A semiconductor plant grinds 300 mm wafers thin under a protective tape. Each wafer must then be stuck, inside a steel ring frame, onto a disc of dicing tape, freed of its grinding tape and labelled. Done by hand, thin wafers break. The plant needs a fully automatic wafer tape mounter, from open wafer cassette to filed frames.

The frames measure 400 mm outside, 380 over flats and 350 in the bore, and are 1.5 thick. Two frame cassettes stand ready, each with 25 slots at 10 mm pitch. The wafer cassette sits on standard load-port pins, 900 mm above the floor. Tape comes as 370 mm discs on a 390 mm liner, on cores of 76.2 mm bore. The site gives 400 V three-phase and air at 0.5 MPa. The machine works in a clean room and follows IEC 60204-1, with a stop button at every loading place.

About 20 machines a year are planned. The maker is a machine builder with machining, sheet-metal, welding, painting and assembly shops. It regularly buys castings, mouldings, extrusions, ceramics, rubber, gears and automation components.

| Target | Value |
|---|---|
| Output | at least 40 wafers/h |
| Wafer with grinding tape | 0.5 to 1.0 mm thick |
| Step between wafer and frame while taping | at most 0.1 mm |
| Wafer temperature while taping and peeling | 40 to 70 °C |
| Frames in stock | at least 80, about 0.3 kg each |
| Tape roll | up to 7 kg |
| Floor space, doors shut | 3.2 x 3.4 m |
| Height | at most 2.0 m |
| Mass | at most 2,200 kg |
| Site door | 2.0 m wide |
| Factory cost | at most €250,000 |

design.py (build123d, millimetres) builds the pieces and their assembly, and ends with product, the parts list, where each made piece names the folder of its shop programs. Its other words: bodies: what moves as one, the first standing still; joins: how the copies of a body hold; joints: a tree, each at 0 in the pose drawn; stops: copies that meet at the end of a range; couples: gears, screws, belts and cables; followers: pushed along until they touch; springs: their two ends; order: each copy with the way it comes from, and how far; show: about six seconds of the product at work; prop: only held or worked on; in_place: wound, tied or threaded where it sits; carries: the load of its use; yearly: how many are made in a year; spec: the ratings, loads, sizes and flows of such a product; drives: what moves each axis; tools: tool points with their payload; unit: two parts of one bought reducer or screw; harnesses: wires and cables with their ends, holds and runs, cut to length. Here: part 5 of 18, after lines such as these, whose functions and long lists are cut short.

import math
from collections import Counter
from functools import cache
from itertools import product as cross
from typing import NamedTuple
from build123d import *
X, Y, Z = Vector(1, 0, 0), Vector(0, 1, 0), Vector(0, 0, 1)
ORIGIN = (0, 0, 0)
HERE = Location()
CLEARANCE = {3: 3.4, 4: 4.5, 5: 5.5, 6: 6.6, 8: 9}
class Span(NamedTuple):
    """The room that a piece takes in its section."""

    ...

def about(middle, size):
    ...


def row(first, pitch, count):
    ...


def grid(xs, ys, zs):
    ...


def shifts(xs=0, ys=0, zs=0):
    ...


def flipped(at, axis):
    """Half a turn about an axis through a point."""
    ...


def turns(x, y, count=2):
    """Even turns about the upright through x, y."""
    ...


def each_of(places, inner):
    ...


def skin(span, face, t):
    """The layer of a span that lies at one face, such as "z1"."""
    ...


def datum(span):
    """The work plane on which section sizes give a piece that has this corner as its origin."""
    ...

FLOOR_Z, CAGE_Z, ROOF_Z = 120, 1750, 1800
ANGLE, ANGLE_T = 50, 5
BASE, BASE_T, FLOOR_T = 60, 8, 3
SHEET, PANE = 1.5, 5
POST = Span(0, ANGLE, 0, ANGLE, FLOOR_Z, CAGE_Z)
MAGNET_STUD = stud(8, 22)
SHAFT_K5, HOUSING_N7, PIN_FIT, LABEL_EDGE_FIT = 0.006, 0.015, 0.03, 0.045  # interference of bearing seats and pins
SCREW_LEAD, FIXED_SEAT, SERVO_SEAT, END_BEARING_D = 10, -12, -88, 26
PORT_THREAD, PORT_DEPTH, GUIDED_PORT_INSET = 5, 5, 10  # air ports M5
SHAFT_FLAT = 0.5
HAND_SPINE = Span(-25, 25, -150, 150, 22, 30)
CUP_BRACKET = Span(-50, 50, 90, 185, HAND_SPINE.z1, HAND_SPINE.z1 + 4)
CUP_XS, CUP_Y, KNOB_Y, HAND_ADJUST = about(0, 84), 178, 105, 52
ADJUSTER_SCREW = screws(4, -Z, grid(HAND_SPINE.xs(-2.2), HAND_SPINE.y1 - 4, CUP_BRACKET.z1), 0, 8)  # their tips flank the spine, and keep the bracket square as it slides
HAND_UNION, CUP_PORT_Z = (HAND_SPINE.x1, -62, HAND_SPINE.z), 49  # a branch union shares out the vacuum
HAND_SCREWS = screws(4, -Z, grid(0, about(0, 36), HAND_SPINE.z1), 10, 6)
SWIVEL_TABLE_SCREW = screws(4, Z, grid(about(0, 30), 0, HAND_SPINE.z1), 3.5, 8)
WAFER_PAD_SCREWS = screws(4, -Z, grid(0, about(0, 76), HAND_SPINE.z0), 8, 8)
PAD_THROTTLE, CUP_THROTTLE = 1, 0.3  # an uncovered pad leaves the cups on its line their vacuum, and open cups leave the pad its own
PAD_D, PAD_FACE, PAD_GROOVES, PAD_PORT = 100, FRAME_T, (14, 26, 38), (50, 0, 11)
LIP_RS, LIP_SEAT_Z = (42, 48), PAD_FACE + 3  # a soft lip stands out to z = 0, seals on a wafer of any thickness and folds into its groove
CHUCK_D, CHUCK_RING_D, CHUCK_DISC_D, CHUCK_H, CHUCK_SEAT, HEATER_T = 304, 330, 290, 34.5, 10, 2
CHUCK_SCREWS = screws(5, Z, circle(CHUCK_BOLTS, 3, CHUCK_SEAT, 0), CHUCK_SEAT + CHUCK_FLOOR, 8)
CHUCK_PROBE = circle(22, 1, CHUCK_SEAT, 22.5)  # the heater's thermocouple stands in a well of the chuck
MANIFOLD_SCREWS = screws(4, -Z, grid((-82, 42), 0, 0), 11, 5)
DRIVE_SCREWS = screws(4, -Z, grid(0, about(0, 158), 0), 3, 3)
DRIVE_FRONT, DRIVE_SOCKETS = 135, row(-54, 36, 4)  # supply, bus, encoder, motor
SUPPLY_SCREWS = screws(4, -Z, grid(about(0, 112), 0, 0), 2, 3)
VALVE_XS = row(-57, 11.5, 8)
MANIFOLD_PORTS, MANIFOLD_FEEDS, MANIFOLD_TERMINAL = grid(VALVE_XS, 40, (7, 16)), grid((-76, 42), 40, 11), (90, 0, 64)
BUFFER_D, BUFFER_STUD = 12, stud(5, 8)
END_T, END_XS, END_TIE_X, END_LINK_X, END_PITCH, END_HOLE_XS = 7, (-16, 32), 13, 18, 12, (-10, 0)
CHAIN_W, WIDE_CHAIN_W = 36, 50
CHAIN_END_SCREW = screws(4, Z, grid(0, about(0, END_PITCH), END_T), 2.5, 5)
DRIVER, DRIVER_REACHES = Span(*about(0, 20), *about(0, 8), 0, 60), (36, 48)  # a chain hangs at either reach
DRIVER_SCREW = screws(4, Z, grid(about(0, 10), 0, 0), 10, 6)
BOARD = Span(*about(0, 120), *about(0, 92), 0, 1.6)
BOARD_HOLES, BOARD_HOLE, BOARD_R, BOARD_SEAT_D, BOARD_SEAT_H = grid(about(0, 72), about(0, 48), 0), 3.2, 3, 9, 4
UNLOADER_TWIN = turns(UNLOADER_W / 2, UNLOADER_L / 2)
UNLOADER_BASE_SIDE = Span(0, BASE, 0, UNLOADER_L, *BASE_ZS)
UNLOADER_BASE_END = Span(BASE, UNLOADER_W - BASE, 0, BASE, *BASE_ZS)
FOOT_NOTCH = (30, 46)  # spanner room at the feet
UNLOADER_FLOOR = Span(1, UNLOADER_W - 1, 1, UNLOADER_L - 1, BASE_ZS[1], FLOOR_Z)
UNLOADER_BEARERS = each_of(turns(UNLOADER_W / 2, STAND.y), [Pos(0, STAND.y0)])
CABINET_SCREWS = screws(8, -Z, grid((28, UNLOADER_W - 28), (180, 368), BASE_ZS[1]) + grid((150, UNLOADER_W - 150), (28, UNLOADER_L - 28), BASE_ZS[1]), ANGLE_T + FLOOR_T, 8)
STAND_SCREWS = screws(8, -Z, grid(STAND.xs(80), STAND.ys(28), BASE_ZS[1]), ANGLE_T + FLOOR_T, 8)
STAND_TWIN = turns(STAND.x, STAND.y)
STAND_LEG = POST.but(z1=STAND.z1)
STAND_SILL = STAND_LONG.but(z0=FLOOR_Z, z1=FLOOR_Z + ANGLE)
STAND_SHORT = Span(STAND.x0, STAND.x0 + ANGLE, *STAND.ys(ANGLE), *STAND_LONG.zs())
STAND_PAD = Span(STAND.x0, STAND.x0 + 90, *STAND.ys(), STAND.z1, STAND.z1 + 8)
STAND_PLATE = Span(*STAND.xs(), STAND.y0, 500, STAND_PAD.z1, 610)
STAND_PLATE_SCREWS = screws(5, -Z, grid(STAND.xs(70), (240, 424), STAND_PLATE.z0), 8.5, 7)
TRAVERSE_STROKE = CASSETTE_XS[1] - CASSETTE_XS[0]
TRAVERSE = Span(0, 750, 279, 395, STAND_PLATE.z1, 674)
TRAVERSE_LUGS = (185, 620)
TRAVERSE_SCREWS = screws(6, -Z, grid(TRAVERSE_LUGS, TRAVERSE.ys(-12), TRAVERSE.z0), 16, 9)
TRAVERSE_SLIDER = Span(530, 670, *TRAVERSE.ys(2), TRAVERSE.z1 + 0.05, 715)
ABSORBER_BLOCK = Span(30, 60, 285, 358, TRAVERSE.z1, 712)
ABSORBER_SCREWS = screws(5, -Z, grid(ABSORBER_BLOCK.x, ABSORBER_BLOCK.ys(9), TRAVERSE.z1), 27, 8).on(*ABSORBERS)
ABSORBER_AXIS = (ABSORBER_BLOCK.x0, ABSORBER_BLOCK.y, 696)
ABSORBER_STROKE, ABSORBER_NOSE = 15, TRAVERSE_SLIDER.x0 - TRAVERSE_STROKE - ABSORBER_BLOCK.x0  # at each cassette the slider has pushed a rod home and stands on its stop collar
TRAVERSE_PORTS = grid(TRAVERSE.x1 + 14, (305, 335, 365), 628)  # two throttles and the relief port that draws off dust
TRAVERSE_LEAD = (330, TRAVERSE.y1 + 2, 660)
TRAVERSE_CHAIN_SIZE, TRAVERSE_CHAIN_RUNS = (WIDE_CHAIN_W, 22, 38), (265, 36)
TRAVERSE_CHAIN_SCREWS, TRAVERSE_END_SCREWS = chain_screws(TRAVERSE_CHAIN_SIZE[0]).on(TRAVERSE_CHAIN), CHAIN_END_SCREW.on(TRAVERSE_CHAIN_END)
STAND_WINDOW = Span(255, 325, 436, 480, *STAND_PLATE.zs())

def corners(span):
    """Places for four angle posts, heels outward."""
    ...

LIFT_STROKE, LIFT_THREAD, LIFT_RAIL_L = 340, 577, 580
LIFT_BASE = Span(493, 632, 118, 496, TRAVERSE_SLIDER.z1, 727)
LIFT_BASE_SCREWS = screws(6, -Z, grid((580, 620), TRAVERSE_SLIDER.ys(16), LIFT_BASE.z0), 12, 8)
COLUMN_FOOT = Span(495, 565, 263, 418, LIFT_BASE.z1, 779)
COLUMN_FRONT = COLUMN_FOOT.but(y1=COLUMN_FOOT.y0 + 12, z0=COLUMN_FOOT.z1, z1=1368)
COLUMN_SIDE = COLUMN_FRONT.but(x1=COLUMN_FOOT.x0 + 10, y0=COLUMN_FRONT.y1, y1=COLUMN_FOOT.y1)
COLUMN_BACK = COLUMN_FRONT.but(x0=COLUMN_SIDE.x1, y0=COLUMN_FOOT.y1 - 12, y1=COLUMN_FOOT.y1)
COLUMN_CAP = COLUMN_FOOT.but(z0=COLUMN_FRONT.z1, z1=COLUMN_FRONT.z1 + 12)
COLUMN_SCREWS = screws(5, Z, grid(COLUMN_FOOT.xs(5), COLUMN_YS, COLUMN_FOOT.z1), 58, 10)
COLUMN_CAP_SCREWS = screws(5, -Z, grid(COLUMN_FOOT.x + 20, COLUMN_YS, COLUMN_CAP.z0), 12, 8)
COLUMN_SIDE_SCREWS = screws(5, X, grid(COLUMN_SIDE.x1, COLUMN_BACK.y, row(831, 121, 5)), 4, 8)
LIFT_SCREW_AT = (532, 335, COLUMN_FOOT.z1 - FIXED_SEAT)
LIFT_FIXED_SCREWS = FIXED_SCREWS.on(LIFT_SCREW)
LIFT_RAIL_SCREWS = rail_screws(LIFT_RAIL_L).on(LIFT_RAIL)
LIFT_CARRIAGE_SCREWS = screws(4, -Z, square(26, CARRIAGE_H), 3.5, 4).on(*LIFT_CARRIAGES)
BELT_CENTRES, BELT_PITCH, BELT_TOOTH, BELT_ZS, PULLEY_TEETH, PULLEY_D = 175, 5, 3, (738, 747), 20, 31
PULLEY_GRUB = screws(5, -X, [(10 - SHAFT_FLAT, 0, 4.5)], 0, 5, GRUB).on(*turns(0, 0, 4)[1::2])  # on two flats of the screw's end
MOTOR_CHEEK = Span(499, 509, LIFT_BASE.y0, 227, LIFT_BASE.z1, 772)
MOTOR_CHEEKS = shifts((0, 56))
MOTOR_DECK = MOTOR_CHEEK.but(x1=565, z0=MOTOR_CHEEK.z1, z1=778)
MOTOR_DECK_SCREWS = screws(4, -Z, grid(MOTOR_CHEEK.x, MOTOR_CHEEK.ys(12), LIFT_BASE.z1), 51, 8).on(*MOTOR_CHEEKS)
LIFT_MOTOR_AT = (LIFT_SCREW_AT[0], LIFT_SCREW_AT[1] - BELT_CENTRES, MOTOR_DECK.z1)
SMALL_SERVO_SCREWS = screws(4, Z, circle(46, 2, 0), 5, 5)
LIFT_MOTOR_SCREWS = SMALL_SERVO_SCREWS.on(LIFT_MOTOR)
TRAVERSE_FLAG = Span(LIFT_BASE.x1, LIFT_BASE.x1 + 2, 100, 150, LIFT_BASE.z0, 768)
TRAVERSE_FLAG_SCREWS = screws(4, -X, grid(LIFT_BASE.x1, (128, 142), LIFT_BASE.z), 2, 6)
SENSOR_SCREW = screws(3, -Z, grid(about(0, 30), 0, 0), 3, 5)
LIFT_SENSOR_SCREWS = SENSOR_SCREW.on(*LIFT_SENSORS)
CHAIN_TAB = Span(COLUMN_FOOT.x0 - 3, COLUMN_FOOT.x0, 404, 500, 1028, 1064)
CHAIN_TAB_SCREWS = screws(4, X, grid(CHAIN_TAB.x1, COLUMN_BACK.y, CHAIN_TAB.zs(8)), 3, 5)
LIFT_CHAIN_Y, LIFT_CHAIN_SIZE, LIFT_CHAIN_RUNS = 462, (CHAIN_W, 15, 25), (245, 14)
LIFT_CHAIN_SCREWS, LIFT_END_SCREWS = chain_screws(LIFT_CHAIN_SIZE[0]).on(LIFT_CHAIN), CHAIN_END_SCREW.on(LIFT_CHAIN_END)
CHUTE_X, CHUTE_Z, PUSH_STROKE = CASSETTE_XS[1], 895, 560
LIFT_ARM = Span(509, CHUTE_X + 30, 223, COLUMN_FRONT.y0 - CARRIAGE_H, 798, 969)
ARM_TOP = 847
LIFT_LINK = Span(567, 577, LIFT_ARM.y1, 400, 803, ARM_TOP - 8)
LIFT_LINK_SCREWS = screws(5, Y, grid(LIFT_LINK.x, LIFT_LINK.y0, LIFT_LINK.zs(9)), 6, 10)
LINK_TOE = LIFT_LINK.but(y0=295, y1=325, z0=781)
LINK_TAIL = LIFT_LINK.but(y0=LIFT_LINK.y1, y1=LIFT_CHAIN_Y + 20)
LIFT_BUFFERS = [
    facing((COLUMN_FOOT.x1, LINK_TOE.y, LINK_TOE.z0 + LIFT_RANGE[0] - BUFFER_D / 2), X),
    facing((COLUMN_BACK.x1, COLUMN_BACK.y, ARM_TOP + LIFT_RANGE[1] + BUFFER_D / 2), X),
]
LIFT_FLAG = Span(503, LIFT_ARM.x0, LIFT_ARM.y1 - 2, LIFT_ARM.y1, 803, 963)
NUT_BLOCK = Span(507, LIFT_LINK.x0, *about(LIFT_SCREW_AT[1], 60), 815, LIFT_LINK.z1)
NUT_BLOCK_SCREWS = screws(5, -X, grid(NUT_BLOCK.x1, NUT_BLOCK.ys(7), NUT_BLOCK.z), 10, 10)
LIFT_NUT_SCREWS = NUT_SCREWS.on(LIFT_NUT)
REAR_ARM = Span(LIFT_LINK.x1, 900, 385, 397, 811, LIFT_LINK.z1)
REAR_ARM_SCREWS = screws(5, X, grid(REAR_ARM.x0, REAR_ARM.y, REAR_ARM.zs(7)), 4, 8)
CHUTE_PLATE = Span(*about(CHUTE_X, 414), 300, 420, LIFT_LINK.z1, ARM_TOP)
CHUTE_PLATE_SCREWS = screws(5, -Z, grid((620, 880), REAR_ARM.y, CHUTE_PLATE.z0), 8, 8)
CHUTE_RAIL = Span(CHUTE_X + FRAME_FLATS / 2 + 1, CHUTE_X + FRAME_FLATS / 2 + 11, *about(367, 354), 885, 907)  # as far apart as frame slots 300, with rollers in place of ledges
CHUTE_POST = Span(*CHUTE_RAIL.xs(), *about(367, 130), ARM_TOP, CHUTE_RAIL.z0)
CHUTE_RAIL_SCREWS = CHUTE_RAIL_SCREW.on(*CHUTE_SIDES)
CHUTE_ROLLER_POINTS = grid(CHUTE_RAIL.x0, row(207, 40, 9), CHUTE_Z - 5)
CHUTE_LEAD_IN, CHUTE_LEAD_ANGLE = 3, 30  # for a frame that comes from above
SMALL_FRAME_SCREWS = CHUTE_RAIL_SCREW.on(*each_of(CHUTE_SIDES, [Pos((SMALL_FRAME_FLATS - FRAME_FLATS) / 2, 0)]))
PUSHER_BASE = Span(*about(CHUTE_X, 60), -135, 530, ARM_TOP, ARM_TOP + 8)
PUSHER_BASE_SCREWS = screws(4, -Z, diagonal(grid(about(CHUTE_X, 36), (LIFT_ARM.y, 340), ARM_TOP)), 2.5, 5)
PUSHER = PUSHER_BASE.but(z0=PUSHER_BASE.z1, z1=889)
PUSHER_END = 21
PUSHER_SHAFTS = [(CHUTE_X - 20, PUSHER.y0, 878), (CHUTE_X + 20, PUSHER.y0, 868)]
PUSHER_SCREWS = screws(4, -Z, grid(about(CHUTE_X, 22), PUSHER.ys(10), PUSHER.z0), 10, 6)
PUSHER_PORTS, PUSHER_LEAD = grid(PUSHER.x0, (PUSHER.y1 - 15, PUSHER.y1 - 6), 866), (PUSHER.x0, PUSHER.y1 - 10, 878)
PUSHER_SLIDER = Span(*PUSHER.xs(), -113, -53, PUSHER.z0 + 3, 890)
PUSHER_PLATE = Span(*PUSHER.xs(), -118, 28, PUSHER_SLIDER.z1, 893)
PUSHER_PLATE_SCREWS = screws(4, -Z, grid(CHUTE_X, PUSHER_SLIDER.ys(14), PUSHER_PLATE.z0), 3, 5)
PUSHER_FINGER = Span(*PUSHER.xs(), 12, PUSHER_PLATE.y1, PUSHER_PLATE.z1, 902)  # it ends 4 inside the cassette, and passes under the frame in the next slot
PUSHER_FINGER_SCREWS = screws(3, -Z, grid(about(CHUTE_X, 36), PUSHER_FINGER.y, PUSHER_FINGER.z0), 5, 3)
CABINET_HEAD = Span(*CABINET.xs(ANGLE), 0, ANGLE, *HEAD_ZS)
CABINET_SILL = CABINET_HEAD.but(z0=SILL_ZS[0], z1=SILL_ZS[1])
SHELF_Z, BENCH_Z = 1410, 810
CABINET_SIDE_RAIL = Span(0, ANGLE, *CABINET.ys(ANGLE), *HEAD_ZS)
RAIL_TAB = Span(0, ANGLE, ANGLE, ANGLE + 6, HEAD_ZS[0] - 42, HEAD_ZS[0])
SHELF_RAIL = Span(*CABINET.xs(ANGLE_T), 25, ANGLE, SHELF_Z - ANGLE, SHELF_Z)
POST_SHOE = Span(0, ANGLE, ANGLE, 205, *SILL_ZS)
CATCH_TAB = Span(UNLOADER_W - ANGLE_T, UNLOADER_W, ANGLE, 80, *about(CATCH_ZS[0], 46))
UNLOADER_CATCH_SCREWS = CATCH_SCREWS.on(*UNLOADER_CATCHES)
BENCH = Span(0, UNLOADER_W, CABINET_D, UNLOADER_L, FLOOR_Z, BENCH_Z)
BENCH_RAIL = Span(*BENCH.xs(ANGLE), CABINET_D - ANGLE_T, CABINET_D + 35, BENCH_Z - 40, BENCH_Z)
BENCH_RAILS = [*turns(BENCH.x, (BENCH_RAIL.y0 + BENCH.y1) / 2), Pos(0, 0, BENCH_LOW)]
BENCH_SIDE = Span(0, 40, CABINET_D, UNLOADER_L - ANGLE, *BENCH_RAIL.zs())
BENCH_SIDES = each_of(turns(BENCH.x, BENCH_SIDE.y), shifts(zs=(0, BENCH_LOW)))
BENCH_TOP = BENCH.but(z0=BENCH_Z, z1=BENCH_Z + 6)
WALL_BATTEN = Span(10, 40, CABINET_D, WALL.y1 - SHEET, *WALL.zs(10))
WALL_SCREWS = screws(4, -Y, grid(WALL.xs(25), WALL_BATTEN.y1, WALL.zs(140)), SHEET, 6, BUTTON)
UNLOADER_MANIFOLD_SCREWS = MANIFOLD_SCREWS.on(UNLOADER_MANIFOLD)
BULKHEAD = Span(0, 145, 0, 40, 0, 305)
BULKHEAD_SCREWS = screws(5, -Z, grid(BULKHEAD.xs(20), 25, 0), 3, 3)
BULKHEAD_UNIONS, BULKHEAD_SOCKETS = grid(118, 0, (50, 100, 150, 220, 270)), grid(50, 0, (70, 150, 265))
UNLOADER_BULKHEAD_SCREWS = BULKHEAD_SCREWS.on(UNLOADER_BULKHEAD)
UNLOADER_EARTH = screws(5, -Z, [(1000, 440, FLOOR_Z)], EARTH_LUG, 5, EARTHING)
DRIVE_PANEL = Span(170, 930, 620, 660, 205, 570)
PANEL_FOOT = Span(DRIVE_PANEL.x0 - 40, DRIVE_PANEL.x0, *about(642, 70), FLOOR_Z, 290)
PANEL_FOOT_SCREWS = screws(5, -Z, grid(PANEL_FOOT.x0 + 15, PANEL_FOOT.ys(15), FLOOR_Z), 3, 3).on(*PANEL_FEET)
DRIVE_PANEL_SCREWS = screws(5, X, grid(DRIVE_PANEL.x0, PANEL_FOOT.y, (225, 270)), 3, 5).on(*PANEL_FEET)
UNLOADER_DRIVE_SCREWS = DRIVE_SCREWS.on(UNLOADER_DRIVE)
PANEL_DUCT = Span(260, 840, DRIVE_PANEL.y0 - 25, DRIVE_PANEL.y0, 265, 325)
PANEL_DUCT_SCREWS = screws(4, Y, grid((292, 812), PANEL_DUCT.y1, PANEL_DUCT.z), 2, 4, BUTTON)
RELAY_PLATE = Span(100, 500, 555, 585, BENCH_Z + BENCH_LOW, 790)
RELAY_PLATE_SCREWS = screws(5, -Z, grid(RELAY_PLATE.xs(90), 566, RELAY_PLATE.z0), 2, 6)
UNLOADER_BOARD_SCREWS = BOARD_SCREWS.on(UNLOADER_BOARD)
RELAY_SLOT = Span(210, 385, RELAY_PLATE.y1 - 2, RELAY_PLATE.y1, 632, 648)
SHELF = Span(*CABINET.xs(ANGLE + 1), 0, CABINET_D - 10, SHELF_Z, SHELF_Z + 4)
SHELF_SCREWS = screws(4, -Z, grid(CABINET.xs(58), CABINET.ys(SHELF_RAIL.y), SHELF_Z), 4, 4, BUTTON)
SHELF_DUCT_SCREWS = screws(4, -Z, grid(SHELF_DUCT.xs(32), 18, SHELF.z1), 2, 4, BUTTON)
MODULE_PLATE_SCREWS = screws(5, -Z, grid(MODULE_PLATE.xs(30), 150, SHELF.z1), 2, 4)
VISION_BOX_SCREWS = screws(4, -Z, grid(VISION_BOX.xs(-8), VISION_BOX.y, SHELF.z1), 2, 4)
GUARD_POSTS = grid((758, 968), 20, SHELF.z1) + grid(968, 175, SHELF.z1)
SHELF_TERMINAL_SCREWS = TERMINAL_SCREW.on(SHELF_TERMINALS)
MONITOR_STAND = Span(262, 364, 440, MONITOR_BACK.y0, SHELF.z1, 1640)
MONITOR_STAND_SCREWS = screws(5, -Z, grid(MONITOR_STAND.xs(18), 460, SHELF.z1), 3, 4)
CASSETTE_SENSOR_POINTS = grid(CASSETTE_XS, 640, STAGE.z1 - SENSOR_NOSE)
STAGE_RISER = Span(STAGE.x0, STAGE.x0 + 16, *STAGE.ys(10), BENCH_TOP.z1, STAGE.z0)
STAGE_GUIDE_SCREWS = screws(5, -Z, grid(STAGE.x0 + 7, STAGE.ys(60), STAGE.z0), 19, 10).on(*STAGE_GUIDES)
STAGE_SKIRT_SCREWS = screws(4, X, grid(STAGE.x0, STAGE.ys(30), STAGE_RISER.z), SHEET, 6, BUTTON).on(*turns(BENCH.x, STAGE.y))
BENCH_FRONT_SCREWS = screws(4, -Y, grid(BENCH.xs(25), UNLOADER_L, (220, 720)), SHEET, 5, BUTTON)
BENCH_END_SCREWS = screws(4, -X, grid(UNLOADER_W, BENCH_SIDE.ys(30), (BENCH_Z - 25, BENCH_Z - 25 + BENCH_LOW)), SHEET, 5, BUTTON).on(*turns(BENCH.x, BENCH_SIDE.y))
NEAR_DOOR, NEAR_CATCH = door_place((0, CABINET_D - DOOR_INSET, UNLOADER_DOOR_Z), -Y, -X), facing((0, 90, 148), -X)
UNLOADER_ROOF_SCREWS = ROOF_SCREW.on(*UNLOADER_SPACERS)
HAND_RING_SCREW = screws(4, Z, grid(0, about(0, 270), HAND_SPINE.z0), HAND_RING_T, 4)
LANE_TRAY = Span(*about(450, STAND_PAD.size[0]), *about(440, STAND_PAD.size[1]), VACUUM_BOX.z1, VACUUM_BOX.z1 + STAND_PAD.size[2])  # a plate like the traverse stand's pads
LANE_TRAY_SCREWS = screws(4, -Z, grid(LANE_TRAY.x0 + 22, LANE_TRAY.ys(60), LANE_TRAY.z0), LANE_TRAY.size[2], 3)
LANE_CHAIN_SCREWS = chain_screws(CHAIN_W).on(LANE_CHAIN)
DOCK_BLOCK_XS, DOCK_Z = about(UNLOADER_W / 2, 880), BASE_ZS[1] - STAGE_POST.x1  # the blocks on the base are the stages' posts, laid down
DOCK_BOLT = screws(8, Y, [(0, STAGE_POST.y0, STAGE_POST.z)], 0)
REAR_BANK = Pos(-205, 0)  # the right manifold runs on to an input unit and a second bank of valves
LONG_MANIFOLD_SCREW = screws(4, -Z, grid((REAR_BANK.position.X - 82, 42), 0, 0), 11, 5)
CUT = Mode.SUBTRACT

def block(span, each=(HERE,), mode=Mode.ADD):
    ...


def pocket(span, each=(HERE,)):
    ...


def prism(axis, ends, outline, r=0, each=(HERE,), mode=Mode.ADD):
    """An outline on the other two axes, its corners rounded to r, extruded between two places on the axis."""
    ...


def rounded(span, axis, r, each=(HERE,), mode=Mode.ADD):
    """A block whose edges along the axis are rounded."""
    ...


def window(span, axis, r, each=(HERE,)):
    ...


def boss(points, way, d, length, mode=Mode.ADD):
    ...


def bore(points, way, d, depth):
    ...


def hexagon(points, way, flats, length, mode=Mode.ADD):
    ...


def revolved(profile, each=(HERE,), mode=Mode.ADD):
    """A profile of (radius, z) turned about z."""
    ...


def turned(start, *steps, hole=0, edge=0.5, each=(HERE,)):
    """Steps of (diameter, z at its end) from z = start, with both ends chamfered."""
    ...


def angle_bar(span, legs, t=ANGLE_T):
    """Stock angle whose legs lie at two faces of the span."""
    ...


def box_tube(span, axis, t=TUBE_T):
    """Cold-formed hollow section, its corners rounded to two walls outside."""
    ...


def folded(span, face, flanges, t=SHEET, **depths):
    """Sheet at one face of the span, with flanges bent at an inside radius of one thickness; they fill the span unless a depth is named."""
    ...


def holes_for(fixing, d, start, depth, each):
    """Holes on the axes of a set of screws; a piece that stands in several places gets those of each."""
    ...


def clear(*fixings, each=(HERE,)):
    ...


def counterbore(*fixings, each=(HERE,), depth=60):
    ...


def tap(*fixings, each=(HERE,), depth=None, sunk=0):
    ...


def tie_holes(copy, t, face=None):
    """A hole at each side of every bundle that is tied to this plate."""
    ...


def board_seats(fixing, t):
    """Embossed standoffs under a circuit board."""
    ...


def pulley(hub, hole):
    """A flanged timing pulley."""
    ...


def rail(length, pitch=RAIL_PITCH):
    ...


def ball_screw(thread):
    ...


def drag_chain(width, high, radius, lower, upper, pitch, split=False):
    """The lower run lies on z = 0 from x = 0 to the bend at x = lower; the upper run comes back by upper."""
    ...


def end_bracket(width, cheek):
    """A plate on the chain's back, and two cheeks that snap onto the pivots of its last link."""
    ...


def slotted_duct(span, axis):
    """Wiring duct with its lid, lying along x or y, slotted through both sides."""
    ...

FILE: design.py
@cache
def make_hand_spine():
    with BuildPart() as part:
        rounded(HAND_SPINE, "z", 4)
        tap(HAND_SCREWS, HAND_RING_SCREW)
        clear(WAFER_PAD_SCREWS)
        bore(grid(0, (-KNOB_Y, KNOB_Y), HAND_SPINE.z0), Z, 5, 8)
        bore(HAND_UNION, -X, PORT_THREAD, 2 * PORT_DEPTH)
        counterbore(SWIVEL_TABLE_SCREW)
    return part.part


@cache
def make_cup_bracket():
    with BuildPart() as part:
        b = CUP_BRACKET
        prism("z", b.zs(), [(-18, b.y0), (18, b.y0), (18, 130), (b.x1, 140), (b.x1, b.y1), (33, b.y1), (33, 166), (-33, 166), (-33, b.y1), (b.x0, b.y1), (b.x0, 140), (-18, 130)], 3)
        window(Span(-2.75, 2.75, KNOB_Y - 3, KNOB_Y + HAND_ADJUST + 3, *b.zs()), "z", 2.5)  # slides in for 200 mm frames
        bore(grid(CUP_XS, CUP_Y, b.z0), Z, 8, 4)
        tap(ADJUSTER_SCREW)
    return part.part


@cache
def make_hand_knob():
    with BuildPart() as part:
        turned(-11, (5, 0), (12, 7), (26, 14))
    return part.part


@cache
def make_suction_cup():
    with BuildPart() as part:
        revolved([(0, 2), (1, 2), (6, 0), (6.5, 0), (3.5, 4), (3.5, 9), (2.5, 9), (2.5, 14), (4, 14), (4, 46), (3, 46), (3, 52), (0, 52)])
        hexagon((0, 0, CUP_BRACKET.z0), -Z, 11, 4)
        bore([ORIGIN, (0, 0, 27)], Z, 2, 25)
        bore(ORIGIN, Z, CUP_THROTTLE, 52)  # the saving valve, shut down to its orifice
    return part.part


@cache
def make_wafer_pad():
    with BuildPart() as part:
        turned(PAD_FACE, (PAD_D, HAND_SPINE.z0))
        for r in PAD_GROOVES:
            revolved([(r - 1.5, 0), (r + 1.5, 0), (r + 1.5, PAD_FACE + 1), (r - 1.5, PAD_FACE + 1)], mode=CUT)
        pocket(Span(PAD_GROOVES[0], PAD_GROOVES[-1], -1.5, 1.5, 0, PAD_FACE + 1), turns(0, 0))
        revolved([(LIP_RS[0], 0), (LIP_RS[1], 0), (LIP_RS[1], LIP_SEAT_Z), (LIP_RS[0], LIP_SEAT_Z)], mode=CUT)
        bore((PAD_GROOVES[1], 0, 0), Z, PAD_THROTTLE, PAD_PORT[2])
        bore(PAD_PORT, -X, 3, PAD_PORT[0] - PAD_GROOVES[1] + 2)
        bore(PAD_PORT, -X, 5, 8)  # vacuum port M5
        tap(WAFER_PAD_SCREWS)
    return part.part


@cache
def make_pad_lip():
    with BuildPart() as part:
        inner, outer, root = *LIP_RS, LIP_SEAT_Z - 1.5
        revolved([(inner, LIP_SEAT_Z), (inner, root), (outer - 2.5, 0), (outer - 2, 0), (inner + 1, root), (outer, root), (outer, LIP_SEAT_Z)])  # as fitted, stretched by 2.4 %
    return part.part


@cache
def make_chuck_insulator():
    with BuildPart() as part:
        turned(0, (CHUCK_RING_D, CHUCK_H - 1), hole=30)
        bore((0, 0, CHUCK_SEAT), Z, CHUCK_D + 0.5, CHUCK_H)
        bore((0, 0, CHUCK_SEAT), -Z, 250.5, HEATER_T)
        clear(CHUCK_SCREWS)
    return part.part


@cache
def make_chuck_heater():
    with BuildPart() as part:
        turned(CHUCK_SEAT - HEATER_T, (250, CHUCK_SEAT), hole=12, edge=0)
        boss(CHUCK_PROBE, Z, 3, 11)
    return part.part


@cache
def make_chuck_body():
    with BuildPart() as part:
        turned(CHUCK_SEAT, (CHUCK_D, CHUCK_H), hole=5)  # wafer chuck 300
        bore((0, 0, CHUCK_H), -Z, CHUCK_DISC_D + 0.2, 6)
        window(Span(-130, 130, -3, 3, CHUCK_H - 8, CHUCK_H - 6), "z", 2.5, turns(0, 0, 8)[:4])  # vacuum channels from the M5 port
        bore((0, 0, CHUCK_H), -Z, 30, 8)
        bore(CHUCK_PROBE, Z, 3.2, 12)
        tap(CHUCK_SCREWS)
    return part.part


@cache
def make_chuck_disc():
    with BuildPart() as part:
        turned(CHUCK_H - 6, (CHUCK_DISC_D, CHUCK_H), edge=0)  # porous
    return part.part


def valve_bank(x0=-90, x1=90):
    """Eight valves and a terminal unit on their base."""
    with BuildPart(mode=Mode.PRIVATE) as bank:
        rounded(Span(x0, x1, -40, 40, 0, 22), "z", 3)
        valves, serial_unit = shifts(VALVE_XS), Span(48, 90, -38, 38, 22, 60)
        block(Span(-5.5, 5.5, -38, 34, 22, 50), valves)
        block(Span(-5.5, 5.5, -38, -4, 50, 60), valves)  # pilots
        bore(grid(VALVE_XS, (-28, -14), 60), -Z, 4, 1)  # manual overrides
        bore(grid(VALVE_XS, 34, 44), -Y, 3, 1)
        rounded(serial_unit, "z", 2)
        rounded(serial_unit.but(x1=68, z1=68), "z", 2)
        block(Span(72, serial_unit.x1, *about(0, 60), serial_unit.z1, 68))  # terminals under their cover
        pocket(Span(84, serial_unit.x1, -0.5, 0.5, serial_unit.z1, 66), shifts(ys=row(-18, 9, 5)))
        bore(MANIFOLD_PORTS, -Y, 6, 10)
        bore(MANIFOLD_FEEDS, -Y, 8, 12)
    return bank.part


@cache
def make_valve_manifold():
    with BuildPart() as part:
        add(valve_bank())
        counterbore(MANIFOLD_SCREWS, depth=11)
    return part.part


@cache
def make_long_manifold():
    with BuildPart() as part:
        add(valve_bank(x0=REAR_BANK.position.X + 80))
        add(REAR_BANK * valve_bank())
        block(Span(-5.5, 5.5, -38, 34, 22, 50), shifts(row(VALVE_XS[0] - 11.5, -11.5, 4)))  # spare stations
        counterbore(LONG_MANIFOLD_SCREW, depth=11)
    return part.part


@cache
def make_servo_drive():
    with BuildPart() as part:
        block(Span(-20, 20, -84, 84, 0, 3))
        rounded(Span(-20, 20, -73, 73, 3, DRIVE_FRONT), "z", 2)
        pocket(Span(12, 20, -73, 73, 10, 15), shifts(zs=row(0, 8, 8)))  # cooling fins
        pocket(Span(-6, 6, -10, 10, DRIVE_FRONT - 2, DRIVE_FRONT), shifts(ys=DRIVE_SOCKETS))
        clear(DRIVE_SCREWS)
    return part.part


@cache
def make_power_supply():
    with BuildPart() as part:
        block(Span(-61, 61, -20, 20, 0, 2))
        rounded(Span(-50, 50, -35, 35, 0, 55), "x", 1.5)
        pocket(Span(-50, -42, -28, 18, 25, 48))  # terminals
        clear(SUPPLY_SCREWS)
    return part.part


@cache
def make_bulkhead_union():
    with BuildPart() as part:
        turned(-16, (14, 0), (15, 16), (13, 20))
        hexagon(ORIGIN, Z, 17, 5)
        bore((0, 0, -16), Z, 8, 36)
    return part.part


@cache
def make_bulkhead_socket():
    with BuildPart() as part:
        turned(-14, (28, 0), (44, 3), (34, 16))
        bore((0, 0, 16), -Z, 28, 11)
    return part.part


@cache
def make_stop_button():
    with BuildPart() as part:
        turned(-40, (20, -14), (22, 0), (29, 8), (20, 18), (40, 32), edge=2)
    return part.part


@cache
def make_stop_button_nut():
    with BuildPart() as part:
        turned(-SHEET - 6, (30, -SHEET), hole=22)
    return part.part


@cache
def make_chain_driver():
    with BuildPart() as part:
        block(DRIVER)
        tap(DRIVER_SCREW, depth=12)
        bore(grid(0, DRIVER.y0, row(DRIVER_REACHES[0] - END_PITCH / 2, END_PITCH, 3)), Y, CHAIN_END_SCREW.d, DRIVER.size[1])
    return part.part


@cache
def make_chain_end():
    with BuildPart() as part:
        end_bracket(CHAIN_W, 14)
    return part.part


@cache
def make_wide_chain_end():
    with BuildPart() as part:
        end_bracket(WIDE_CHAIN_W, 20)
    return part.part


# ---------------------------------------------------------------- Pieces. Unloader: base and floor


@cache
def make_unloader_base_side():
    with BuildPart(datum(UNLOADER_BASE_SIDE)) as part:
        angle_bar(UNLOADER_BASE_SIDE, "x0 z1", BASE_T)
        tap(CABINET_SCREWS, each=UNLOADER_TWIN)
    return part.part


@cache
def make_unloader_base_end():
    with BuildPart(datum(UNLOADER_BASE_END)) as part:
        b = UNLOADER_BASE_END
        angle_bar(b, "y0 z1", BASE_T)
        window(Span(*about(0, 2 * FOOT_NOTCH[0]), *b.ys(), *about(b.z0, 2 * FOOT_NOTCH[1])), "y", BASE_T, shifts(b.xs()))
        tap(CABINET_SCREWS)
        tap(STAND_SCREWS, each=UNLOADER_BEARERS)
        bore(grid(DOCK_BLOCK_XS, 0, DOCK_Z), Y, CLEARANCE[DOCK_BOLT.d], BASE_T)
    return part.part


@cache
def make_unloader_floor():
    with BuildPart(datum(UNLOADER_FLOOR)) as part:
        block(UNLOADER_FLOOR)
        clear(CABINET_SCREWS, STAND_SCREWS)
        tap(UNLOADER_MANIFOLD_SCREWS, UNLOADER_BULKHEAD_SCREWS, PANEL_FOOT_SCREWS)
        tap(UNLOADER_EARTH)
        tie_holes("Unloader floor-1", FLOOR_T)
    return part.part


# ---------------------------------------------------------------- Pieces. Unloader: stand and traverse


@cache
def make_stand_leg():
    with BuildPart() as part:
        angle_bar(STAND_LEG, "x0 y0")
    return part.part


@cache
def make_stand_long_rail():
    with BuildPart(datum(STAND_SILL)) as part:
        angle_bar(STAND_SILL, "y0 z0")
        clear(STAND_SCREWS)
    return part.part


@cache
def make_stand_short_rail():
    with BuildPart(datum(STAND_SHORT)) as part:
        angle_bar(STAND_SHORT, "x0 z1")
    return part.part


@cache
def make_stand_pad():
    with BuildPart(datum(STAND_PAD)) as part:
        block(STAND_PAD)
        tap(STAND_PLATE_SCREWS, each=STAND_TWIN)
        as_tray = [Pos(LANE_TRAY.low - STAND_PAD.low)]
        clear(LANE_TRAY_SCREWS, each=as_tray)
        tap(LANE_CHAIN_SCREWS, each=as_tray)
    return part.part


@cache
def make_stand_plate():
    with BuildPart(datum(STAND_PLATE)) as part:
        block(STAND_PLATE)
        counterbore(STAND_PLATE_SCREWS)
        tap(TRAVERSE_SCREWS, depth=12)
        tap(TRAVERSE_CHAIN_SCREWS, depth=12)
        window(STAND_WINDOW, "z", 12)  # cable way
        tie_holes("Stand plate-1", 12)
    return part.part


@cache
def make_traverse_cylinder():
    with BuildPart(datum(TRAVERSE)) as part:
        c = TRAVERSE
        rounded(c, "x", 2)
        pocket(Span(*c.xs(45), c.y0, c.y0 + 4, c.z0 + 8, c.z0 + 13), shifts(0, (0, c.size[1] - 4), (0, 11, 40)))  # switch and support grooves
        pocket(Span(*c.xs(65), c.y0 + 8, c.y0 + 13, c.z1 - 5, c.z1), shifts(ys=(0, 12, 52, 96)))
        pocket(Span(*c.xs(65), c.y0 + 30, c.y0 + 54, c.z1 - 2, c.z1))  # sealing band
        pocket(Span(*c.xs(65), c.y0 + 72, c.y0 + 98, c.z1 - 10, c.z1))  # guide
        block(Span(-35, 35, *c.ys(-22), c.z0, c.z0 + 16), shifts(TRAVERSE_LUGS))
        bore([(c.x0, c.y0 + y, c.z0 + z) for y, z in ((98, 53), (65, 53), (97, 30), (74, 38), (32, 34), (10, 34), (80, 9), (16, 9))], X, 9, 5)  # ports and cap screws
        bore(grid((14, 30), c.y0, c.z0 + 36), Y, 8, 3)
        boss([(c.x1, y, z + 14) for _, y, z in TRAVERSE_PORTS], X, 14, 26)
        boss(TRAVERSE_PORTS, Z, 12, 14)
        block(Span(-15, 15, c.y1 - 5, c.y1 + 2, c.z0 + 47, c.z0 + 54), shifts((*about(c.x, TRAVERSE_STROKE), TRAVERSE_LEAD[0])))  # reed switches and their junction
        clear(TRAVERSE_SCREWS)
        tap(ABSORBER_SCREWS)
    return part.part


@cache
def make_traverse_slider():
    with BuildPart(datum(TRAVERSE_SLIDER)) as part:
        rounded(TRAVERSE_SLIDER, "z", 3)
        block(TRAVERSE_SLIDER.but(y0=TRAVERSE.y0 + 72.05, y1=TRAVERSE.y0 + 97.95, z0=TRAVERSE.z1 - 9.95))
        tap(LIFT_BASE_SCREWS)
    return part.part


@cache
def make_absorber_block():
    with BuildPart(datum(ABSORBER_BLOCK)) as part:
        block(ABSORBER_BLOCK)
        bore(ABSORBER_AXIS, X, 20, 30)
        counterbore(ABSORBER_SCREWS)
    return part.part


@cache
def make_shock_absorber():
    with BuildPart() as part:
        turned(-42, (20, 35), (24, ABSORBER_NOSE))
        hexagon((0, 0, ABSORBER_BLOCK.size[0]), Z, 27, 4)  # lock nut
        bore((0, 0, ABSORBER_NOSE), -Z, 6.1, 41)
        bore((0, 0, -42), Z, 10, 2)  # filling plug
    return part.part


@cache
def make_absorber_rod():
    with BuildPart() as part:
        turned(ABSORBER_NOSE - 40, (6, ABSORBER_NOSE))
    return part.part


@cache
def make_traverse_chain():
    with BuildPart() as part:
        drag_chain(*TRAVERSE_CHAIN_SIZE, *TRAVERSE_CHAIN_RUNS, 30)
    return part.part


# ---------------------------------------------------------------- Pieces. Unloader: lift column


@cache
def make_column_foot():
    with BuildPart(datum(COLUMN_FOOT)) as part:
        block(COLUMN_FOOT)
        pocket(COLUMN_FOOT.but(x0=LIFT_SCREW_AT[0] - 22, x1=LIFT_SCREW_AT[0] + 20, z1=760))  # belt tunnel
        bore(LIFT_SCREW_AT, -Z, 36, 40)
        clear(COLUMN_SCREWS)
        tap(LIFT_FIXED_SCREWS)
        tap(BUFFER_STUD.on(LIFT_BUFFERS[0]))
    return part.part


@cache
def make_ball_screw():
    with BuildPart() as part:
        ball_screw(LIFT_THREAD)
        pocket(Span(-5, 5, 5 - SHAFT_FLAT, 6, -53, -44), turns(0, 0))
    return part.part

@cache
def make_nut_block():
    with BuildPart(datum(NUT_BLOCK)) as part:
        block(NUT_BLOCK)
        bore((*LIFT_SCREW_AT[:2], NUT_BLOCK.z0), Z, 28, NUT_BLOCK.size[2])
        tap(LIFT_NUT_SCREWS, NUT_BLOCK_SCREWS)
    return part.part


@cache
def make_screw_pulley():
    with BuildPart() as part:
        pulley((20, 13), 10)
        holes_for(PULLEY_GRUB, PULLEY_GRUB.d, -10, 16, [HERE])
    return part.part


@cache
def make_column_front():
    with BuildPart(datum(COLUMN_FRONT)) as part:
        block(COLUMN_FRONT)
        tap(COLUMN_SCREWS, COLUMN_CAP_SCREWS)
        tap(LIFT_RAIL_SCREWS, LIFT_SENSOR_SCREWS, depth=12)
    return part.part


@cache
def make_column_back():
    with BuildPart(datum(COLUMN_BACK)) as part:
        block(COLUMN_BACK)
        tap(COLUMN_SCREWS, COLUMN_CAP_SCREWS, COLUMN_SIDE_SCREWS)
        tap(BUFFER_STUD.on(LIFT_BUFFERS[1]))
    return part.part


@cache
def make_column_side():
    with BuildPart(datum(COLUMN_SIDE)) as part:
        block(COLUMN_SIDE)
        counterbore(COLUMN_SIDE_SCREWS)
        tap(COLUMN_SCREWS)
        tap(CHAIN_TAB_SCREWS, depth=10)
        bore(grid(COLUMN_SIDE.x0, (321, 373), 1327), X, 5, 10)
        tie_holes("Column side-1", 10)
    return part.part


@cache
def make_lift_base():
    with BuildPart(datum(LIFT_BASE)) as part:
        block(LIFT_BASE)
        window(LIFT_BASE.but(x0=LIFT_BASE.x0 - 20, x1=560, y0=COLUMN_FOOT.y1 + 2, y1=LIFT_BASE.y1 + 20), "z", 10)  # leaves the tail that leads the drag chain
        tie_holes("Wide chain end-1", END_T + LIFT_BASE.size[2])
        tap(TRAVERSE_END_SCREWS)
        clear(LIFT_BASE_SCREWS)
        counterbore(COLUMN_SCREWS)
        tap(MOTOR_DECK_SCREWS, depth=12)
        tap(TRAVERSE_FLAG_SCREWS)
        bore((*LIFT_SCREW_AT[:2], LIFT_BASE.z0), Z, 24, LIFT_BASE.size[2])  # an anvil bears on the screw here while its top bearing is pressed on
    return part.part


@cache
def make_column_cap():
    with BuildPart(datum(COLUMN_CAP)) as part:
        block(COLUMN_CAP)
        bore((*LIFT_SCREW_AT[:2], COLUMN_CAP.z0), Z, END_BEARING_D - HOUSING_N7, 12)
        clear(COLUMN_CAP_SCREWS)
    return part.part


@cache
def make_lift_rail():
    with BuildPart() as part:
        rail(LIFT_RAIL_L)
    return part.part


@cache
def make_lift_sensor():
    with BuildPart() as part:
        rounded(Span(-20, 20, -10, 12, 0, 3), "z", 2)
        block(Span(-9, 9, -1, 12, 3, 37))
        pocket(Span(-9, 9, -1, 5.5, 26.5, 31.5))
        clear(SENSOR_SCREW)
    return part.part


@cache
def make_stop_buffer():
    with BuildPart() as part:
        turned(-BUFFER_STUD.length, (BUFFER_STUD.d, 0), (BUFFER_D, 8.5))
        hexagon((0, 0, 8.5), -Z, 4, 4, CUT)
    return part.part


@cache
def make_lift_link():
    with BuildPart(datum(LIFT_LINK)) as part:
        k, toe, tail = LIFT_LINK, LINK_TOE, LINK_TAIL
        prism("x", k.xs(), [(k.y0 - 10, k.z0), (toe.y0, k.z0), (toe.y0, toe.z0), (toe.y1, toe.z0), (toe.y1, k.z0), (tail.y1, k.z0), (tail.y1, k.z1), (k.y0 - 10, k.z1)], 6.5)
        pocket(k.but(y0=k.y0 - 10, y1=k.y0))
        clear(NUT_BLOCK_SCREWS)
        counterbore(REAR_ARM_SCREWS)
        tap(LIFT_LINK_SCREWS)
        tie_holes("Chain end-1", END_T + LIFT_LINK.size[0])
        tap(LIFT_END_SCREWS, depth=LIFT_LINK.size[0])
    return part.part


@cache
def make_rear_arm():
    with BuildPart(datum(REAR_ARM)) as part:
        block(REAR_ARM)
        tap(REAR_ARM_SCREWS, CHUTE_PLATE_SCREWS)
    return part.part


@cache
def make_lift_arm():
    with BuildPart(datum(LIFT_ARM)) as part:
        a = LIFT_ARM
        prism("y", a.ys(), [(a.x0, a.z0), (630, a.z0), (a.x1, 824), (a.x1, ARM_TOP), (563, ARM_TOP), (563, a.z1), (a.x0, a.z1)], 4)
        block(LIFT_FLAG)  # runs through the forks of the limit and home sensors
        counterbore(LIFT_CARRIAGE_SCREWS, LIFT_LINK_SCREWS)
        tap(PUSHER_BASE_SCREWS)
    return part.part


@cache
def make_motor_cheek():
    with BuildPart(datum(MOTOR_CHEEK)) as part:
        block(MOTOR_CHEEK)
        clear(MOTOR_DECK_SCREWS)
    return part.part


@cache
def make_motor_deck():
    with BuildPart(datum(MOTOR_DECK)) as part:
        block(MOTOR_DECK)
        bore(LIFT_MOTOR_AT, -Z, 30, 6)
        window(Span(*about(0, CLEARANCE[4]), -4.5, 4.5, *MOTOR_DECK.zs()), "z", 2.2, each_of(MOTOR_CHEEKS, shifts(MOTOR_CHEEK.x, MOTOR_CHEEK.ys(12))))  # slots to tension the belt
        tap(LIFT_MOTOR_SCREWS)
    return part.part


@cache
def make_lift_motor():
    with BuildPart() as part:
        rounded(Span(-20, 20, -20, 20, -136, 0), "z", 2)
        boss(ORIGIN, Z, 30, 2.5)
        block(Span(-8, 8, 20, 28, -130, -95))  # plugs
        bore((0, 0, 2.5), -Z, 8.1, 22.5)
        clear(SMALL_SERVO_SCREWS)
        pocket(Span(12, 20, 12, 20, -136, -5), turns(0, 0, 4))
    return part.part


@cache
def make_lift_motor_shaft():
    with BuildPart() as part:
        turned(-20, (8, 25))
    return part.part


@cache
def make_motor_pulley():
    with BuildPart() as part:
        pulley((22, 31), 8)
        pocket(Span(-0.5, 0.5, 0, 11, 11, 31))  # the slit hub is drawn shut by its own screw
    return part.part


@cache
def make_lift_belt():
    with BuildPart() as part:
        with BuildSketch():
            with Locations((0, BELT_CENTRES / 2)):
                SlotCenterToCenter(BELT_CENTRES, PULLEY_D + 3.6, rotation=90)
                SlotCenterToCenter(BELT_CENTRES, PULLEY_D, rotation=90, mode=CUT)
            with Locations(*grid(about(0, PULLEY_D - 0.4), row(15, BELT_PITCH, 30), 0)):
                Circle(BELT_TOOTH / 2)
        extrude(amount=BELT_ZS[1] - BELT_ZS[0])
    return part.part


@cache
def make_traverse_flag():
    with BuildPart(datum(TRAVERSE_FLAG)) as part:
        rounded(TRAVERSE_FLAG, "x", 2)
        clear(TRAVERSE_FLAG_SCREWS)
    return part.part


@cache
def make_lift_chain():
    with BuildPart() as part:
        drag_chain(*LIFT_CHAIN_SIZE, *LIFT_CHAIN_RUNS, 20)
    return part.part


@cache
def make_chain_tab():
    with BuildPart(datum(CHAIN_TAB)) as part:
        rounded(CHAIN_TAB, "x", 2)
        clear(CHAIN_TAB_SCREWS)
        tap(LIFT_CHAIN_SCREWS)
        tie_holes("Chain tab-1", 3)
    return part.part


@cache
def make_chute_plate():
    with BuildPart(datum(CHUTE_PLATE)) as part:
        rounded(CHUTE_PLATE, "z", 2)
        clear(CHUTE_PLATE_SCREWS)
        tap(CHUTE_RAIL_SCREWS, SMALL_FRAME_SCREWS, PUSHER_BASE_SCREWS, depth=8)
        tie_holes("Chute plate-1", 8)
    return part.part


@cache
def make_chute_post():
    with BuildPart(datum(CHUTE_POST)) as part:
        block(CHUTE_POST)
        clear(CHUTE_RAIL_SCREWS)
    return part.part


@cache
def make_chute_rail():
    with BuildPart(datum(CHUTE_RAIL)) as part:
        r = CHUTE_RAIL
        prism("z", r.zs(), [(r.x0 + 3, r.y0), (r.x1, r.y0), (r.x1, r.y1), (r.x0 + 3, r.y1), (r.x0, r.y1 - 10), (r.x0, r.y0 + 10)])
        prism("y", r.ys(), [(r.x0, r.z1), (r.x0 + CHUTE_LEAD_IN, r.z1), (r.x0, r.z1 - CHUTE_LEAD_IN / math.tan(math.radians(CHUTE_LEAD_ANGLE)))], mode=CUT)
        bore(CHUTE_ROLLER_POINTS, X, 3, 10)
        clear(CHUTE_RAIL_SCREWS)
        pocket(Span(*r.xs(), -5, 5, r.z1 - 6, r.z1), shifts(ys=about(r.y, 40)))
    return part.part


@cache
def make_chute_roller():
    with BuildPart() as part:
        turned(-7, (3, 0), (6, 1), (10, 7), edge=0.3)
        hexagon((0, 0, 7), -Z, 2, 2, CUT)
    return part.part


# ---------------------------------------------------------------- Pieces. Unloader: cabinet and bench


@cache
def make_corner_post():
    with BuildPart() as part:
        angle_bar(POST, "x0 y0")
    return part.part


@cache
def make_cabinet_sill():
    with BuildPart(datum(CABINET_SILL)) as part:
        angle_bar(CABINET_SILL, "y0 z0")
        clear(CABINET_SCREWS)
    return part.part


@cache
def make_shelf_rail():
    with BuildPart(datum(SHELF_RAIL)) as part:
        box_tube(SHELF_RAIL, "x")
        tap(SHELF_SCREWS)
    return part.part


@cache
def make_cabinet_head_rail():
    with BuildPart(datum(CABINET_HEAD)) as part:
        angle_bar(CABINET_HEAD, "y0 z1")
        tap(UNLOADER_ROOF_SCREWS)
        bore(grid((205, 285), 0, 1718), Y, 5, ANGLE_T)
    return part.part


@cache
def make_cabinet_side_rail():
    with BuildPart(datum(CABINET_SIDE_RAIL)) as part:
        angle_bar(CABINET_SIDE_RAIL, "x0 z1")
        bore(grid(0, (118, 138, 285, 440), 1714), X, 4, ANGLE_T)
    return part.part


@cache
def make_rail_tab():
    with BuildPart(datum(RAIL_TAB)) as part:
        block(RAIL_TAB)
        bore((28, RAIL_TAB.y0, RAIL_TAB.z), Y, 9, 6)
    return part.part


@cache
def make_post_shoe():
    with BuildPart(datum(POST_SHOE)) as part:
        s = POST_SHOE
        angle_bar(s, "x0 z0")
        prism("x", s.xs(), [(s.y1 - 20, s.z1), (s.y1, s.z1 - 20), (s.y1, s.z1)], mode=CUT)
        prism("z", s.zs(), [(s.x1, s.y1 - 20), (s.x1 - 20, s.y1), (s.x1, s.y1)], mode=CUT)
        tap(MAGNET_STUD.on(NEAR_CATCH), depth=ANGLE_T)
        window(Span(*about(28, 9), *about(181, 14), s.z0, s.z0 + ANGLE_T), "z", 4, [HERE, flipped((0, 181, FLOOR_Z), X + Z)])  # a slot in each leg
    return part.part


@cache
def make_catch_tab():
    with BuildPart(datum(CATCH_TAB)) as part:
        block(CATCH_TAB)
        tap(UNLOADER_CATCH_SCREWS)
    return part.part


@cache
def make_bench_leg():
    with BuildPart() as part:
        angle_bar(POST.but(z1=BENCH_Z), "x0 y0")
        tap(BENCH_FRONT_SCREWS, each=corners(BENCH)[2:])
    return part.part


@cache
def make_bench_rail():
    with BuildPart(datum(BENCH_RAIL)) as part:
        angle_bar(BENCH_RAIL, "y0 z1")
        tap(RELAY_PLATE_SCREWS, each=BENCH_RAILS[2:])
    return part.part


@cache
def make_bench_side_rail():
    with BuildPart(datum(BENCH_SIDE)) as part:
        angle_bar(BENCH_SIDE, "x0 z1")
        tap(BENCH_END_SCREWS, each=BENCH_SIDES[2:3])
    return part.part


@cache
def make_bench_top():
    with BuildPart(datum(BENCH_TOP)) as part:
        block(BENCH_TOP)
        bore([(x, y, BENCH_Z) for x, y, _ in CASSETTE_SENSOR_POINTS], Z, 40, 6)  # cable ways
        tie_holes("Bench top-1", 6)
    return part.part


@cache
def make_stage_riser():
    with BuildPart(datum(STAGE_RISER)) as part:
        block(STAGE_RISER)
        tap(STAGE_GUIDE_SCREWS)
        tap(STAGE_SKIRT_SCREWS)
    return part.part


@cache
def make_wall_batten():
    with BuildPart(datum(WALL_BATTEN)) as part:
        block(WALL_BATTEN)
        tap(WALL_SCREWS)
    return part.part


@cache
def make_pusher_base():
    with BuildPart(datum(PUSHER_BASE)) as part:
        block(PUSHER_BASE)
        counterbore(PUSHER_BASE_SCREWS)
        tap(PUSHER_SCREWS)
    return part.part


@cache
def make_pusher_cylinder():
    with BuildPart(datum(PUSHER)) as part:
        block(skin(PUSHER, "y0", PUSHER_END), shifts(ys=(0, PUSHER.size[1] - PUSHER_END)))
        boss(PUSHER_SHAFTS, Y, 10, PUSHER.size[1])
        boss((CHUTE_X, PUSHER.y0, PUSHER.z), Y, 16.6, PUSHER.size[1])
        bore((CHUTE_X + 20, PUSHER.y0, 880), Y, 8, 6)
        bore(grid(PUSHER.x0, (PUSHER.y0 + 6, PUSHER.y0 + 15), 866), X, 4, 5)  # ports
        bore(PUSHER_PORTS, X, 4, 5)
        block(PUSHER.but(x0=PUSHER.x1 + 1, x1=PUSHER.x1 + 5, z0=864, z1=878))  # switch rail
        block(skin(PUSHER, "y0", PUSHER_END).but(x0=PUSHER.x1, x1=PUSHER.x1 + 1, z0=864, z1=878), shifts(ys=(0, PUSHER.size[1] - PUSHER_END)))
        block(Span(PUSHER.x1 + 5, PUSHER.x1 + 9, *about(PUSHER_SLIDER.y, 24), 868, 874), shifts(ys=(0, PUSH_STROKE)))
        counterbore(PUSHER_SCREWS)
    return part.part


@cache
def make_pusher_slider():
    with BuildPart(datum(PUSHER_SLIDER)) as part:
        rounded(PUSHER_SLIDER, "y", 1)
        pocket(skin(PUSHER_SLIDER, "x0", 1.5).but(z0=PUSHER_SLIDER.z1 - 9, z1=PUSHER_SLIDER.z1 - 6))  # switch groove
        bore(grid(PUSHER_SLIDER.x0, PUSHER_SLIDER.ys(20), PUSHER_SLIDER.z - 3), X, 5, 3)  # screws of the switch magnet
        bore(PUSHER_SHAFTS, Y, 10.1, 100)
        bore((CHUTE_X, PUSHER.y0, PUSHER.z), Y, 16.8, 100)
        tap(PUSHER_PLATE_SCREWS, depth=6)
    return part.part


@cache
def make_pusher_plate():
    with BuildPart(datum(PUSHER_PLATE)) as part:
        rounded(PUSHER_PLATE, "z", 2)
        clear(PUSHER_PLATE_SCREWS)
        tap(PUSHER_FINGER_SCREWS)
    return part.part


@cache
def make_pusher_finger():
    with BuildPart(datum(PUSHER_FINGER)) as part:
        rounded(PUSHER_FINGER, "z", 3)
        counterbore(PUSHER_FINGER_SCREWS)
    return part.part


# ---------------------------------------------------------------- Pieces. Unloader: air and electrics


@cache
def make_bulkhead_plate():
    with BuildPart() as part:
        folded(BULKHEAD, "y0", "z0", 3)
        bore(BULKHEAD_UNIONS, Y, 14, 3)
        bore(BULKHEAD_SOCKETS, Y, 28, 3)
        clear(BULKHEAD_SCREWS)
    return part.part


@cache
def make_drive_panel():
    with BuildPart(datum(DRIVE_PANEL)) as part:
        folded(DRIVE_PANEL, "y0", "x0 x1", 3)
        tap(DRIVE_PANEL_SCREWS, UNLOADER_DRIVE_SCREWS, PANEL_DUCT_SCREWS)
        tie_holes("Drive panel-1", 3)
    return part.part


@cache
def make_panel_foot():
    with BuildPart(datum(PANEL_FOOT)) as part:
        folded(PANEL_FOOT, "x1", "z0", 3)
        clear(PANEL_FOOT_SCREWS, DRIVE_PANEL_SCREWS)
    return part.part


@cache
def make_panel_duct():
    with BuildPart(datum(PANEL_DUCT)) as part:
        slotted_duct(PANEL_DUCT, "x")
        block(skin(PANEL_DUCT, "y1", 2))
        clear(PANEL_DUCT_SCREWS)
    return part.part


@cache
def make_relay_plate():
    with BuildPart(datum(RELAY_PLATE)) as part:
        folded(RELAY_PLATE, "y1", "z0", 2)
        clear(RELAY_PLATE_SCREWS)
        window(RELAY_SLOT, "y", 4)
        board_seats(UNLOADER_BOARD_SCREWS, 2)
        bore(grid((160, 264, 312), RELAY_PLATE.y1, 657), -Y, 4.5, 2)  # spare
    return part.part


@cache
def make_interface_board():
    with BuildPart() as part:
        rounded(BOARD, "z", BOARD_R)
        bore(BOARD_HOLES, Z, BOARD_HOLE, BOARD.z1)
    return part.part


@cache
def make_remote_terminal():
    with BuildPart() as part:
        block(Span(-61, 61, -25, 25, 0, 2))
        rounded(Span(-50, 50, -25, 25, 0, 40), "z", 2)
        pocket(Span(-46, 46, 8, 25, 25, 40))  # terminals
        bore(grid(row(-42, 7, 13), 3, 40), -Z, 4.5, 3)
        pocket(Span(-42, 42, -20, -6, 39, 40))  # lamp window
        clear(SUPPLY_SCREWS)
    return part.part


@cache
def make_shelf():
    with BuildPart(datum(SHELF)) as part:
        block(SHELF)
        clear(SHELF_SCREWS)
        tap(SHELF_DUCT_SCREWS, MODULE_PLATE_SCREWS, VISION_BOX_SCREWS, SHELF_TERMINAL_SCREWS, MONITOR_STAND_SCREWS)
        bore(GUARD_POSTS, -Z, 4, 4)
        window(Span(990, 1035, 420, 490, *SHELF.zs()), "z", 10)  # cable way
        tie_holes("Shelf-1", 4)
    return part.part


@cache
def make_monitor_stand():
    with BuildPart(datum(MONITOR_STAND)) as part:
        folded(MONITOR_STAND, "y1", "z0", 3)
        clear(MONITOR_STAND_SCREWS)
        window(Span(-2.25, 2.25, MONITOR_STAND.y1 - 3, MONITOR_STAND.y1, -30, 4), "y", 2, shifts(about(MONITOR_STAND.x, 75), 0, about(1590, 75)))
    return part.part
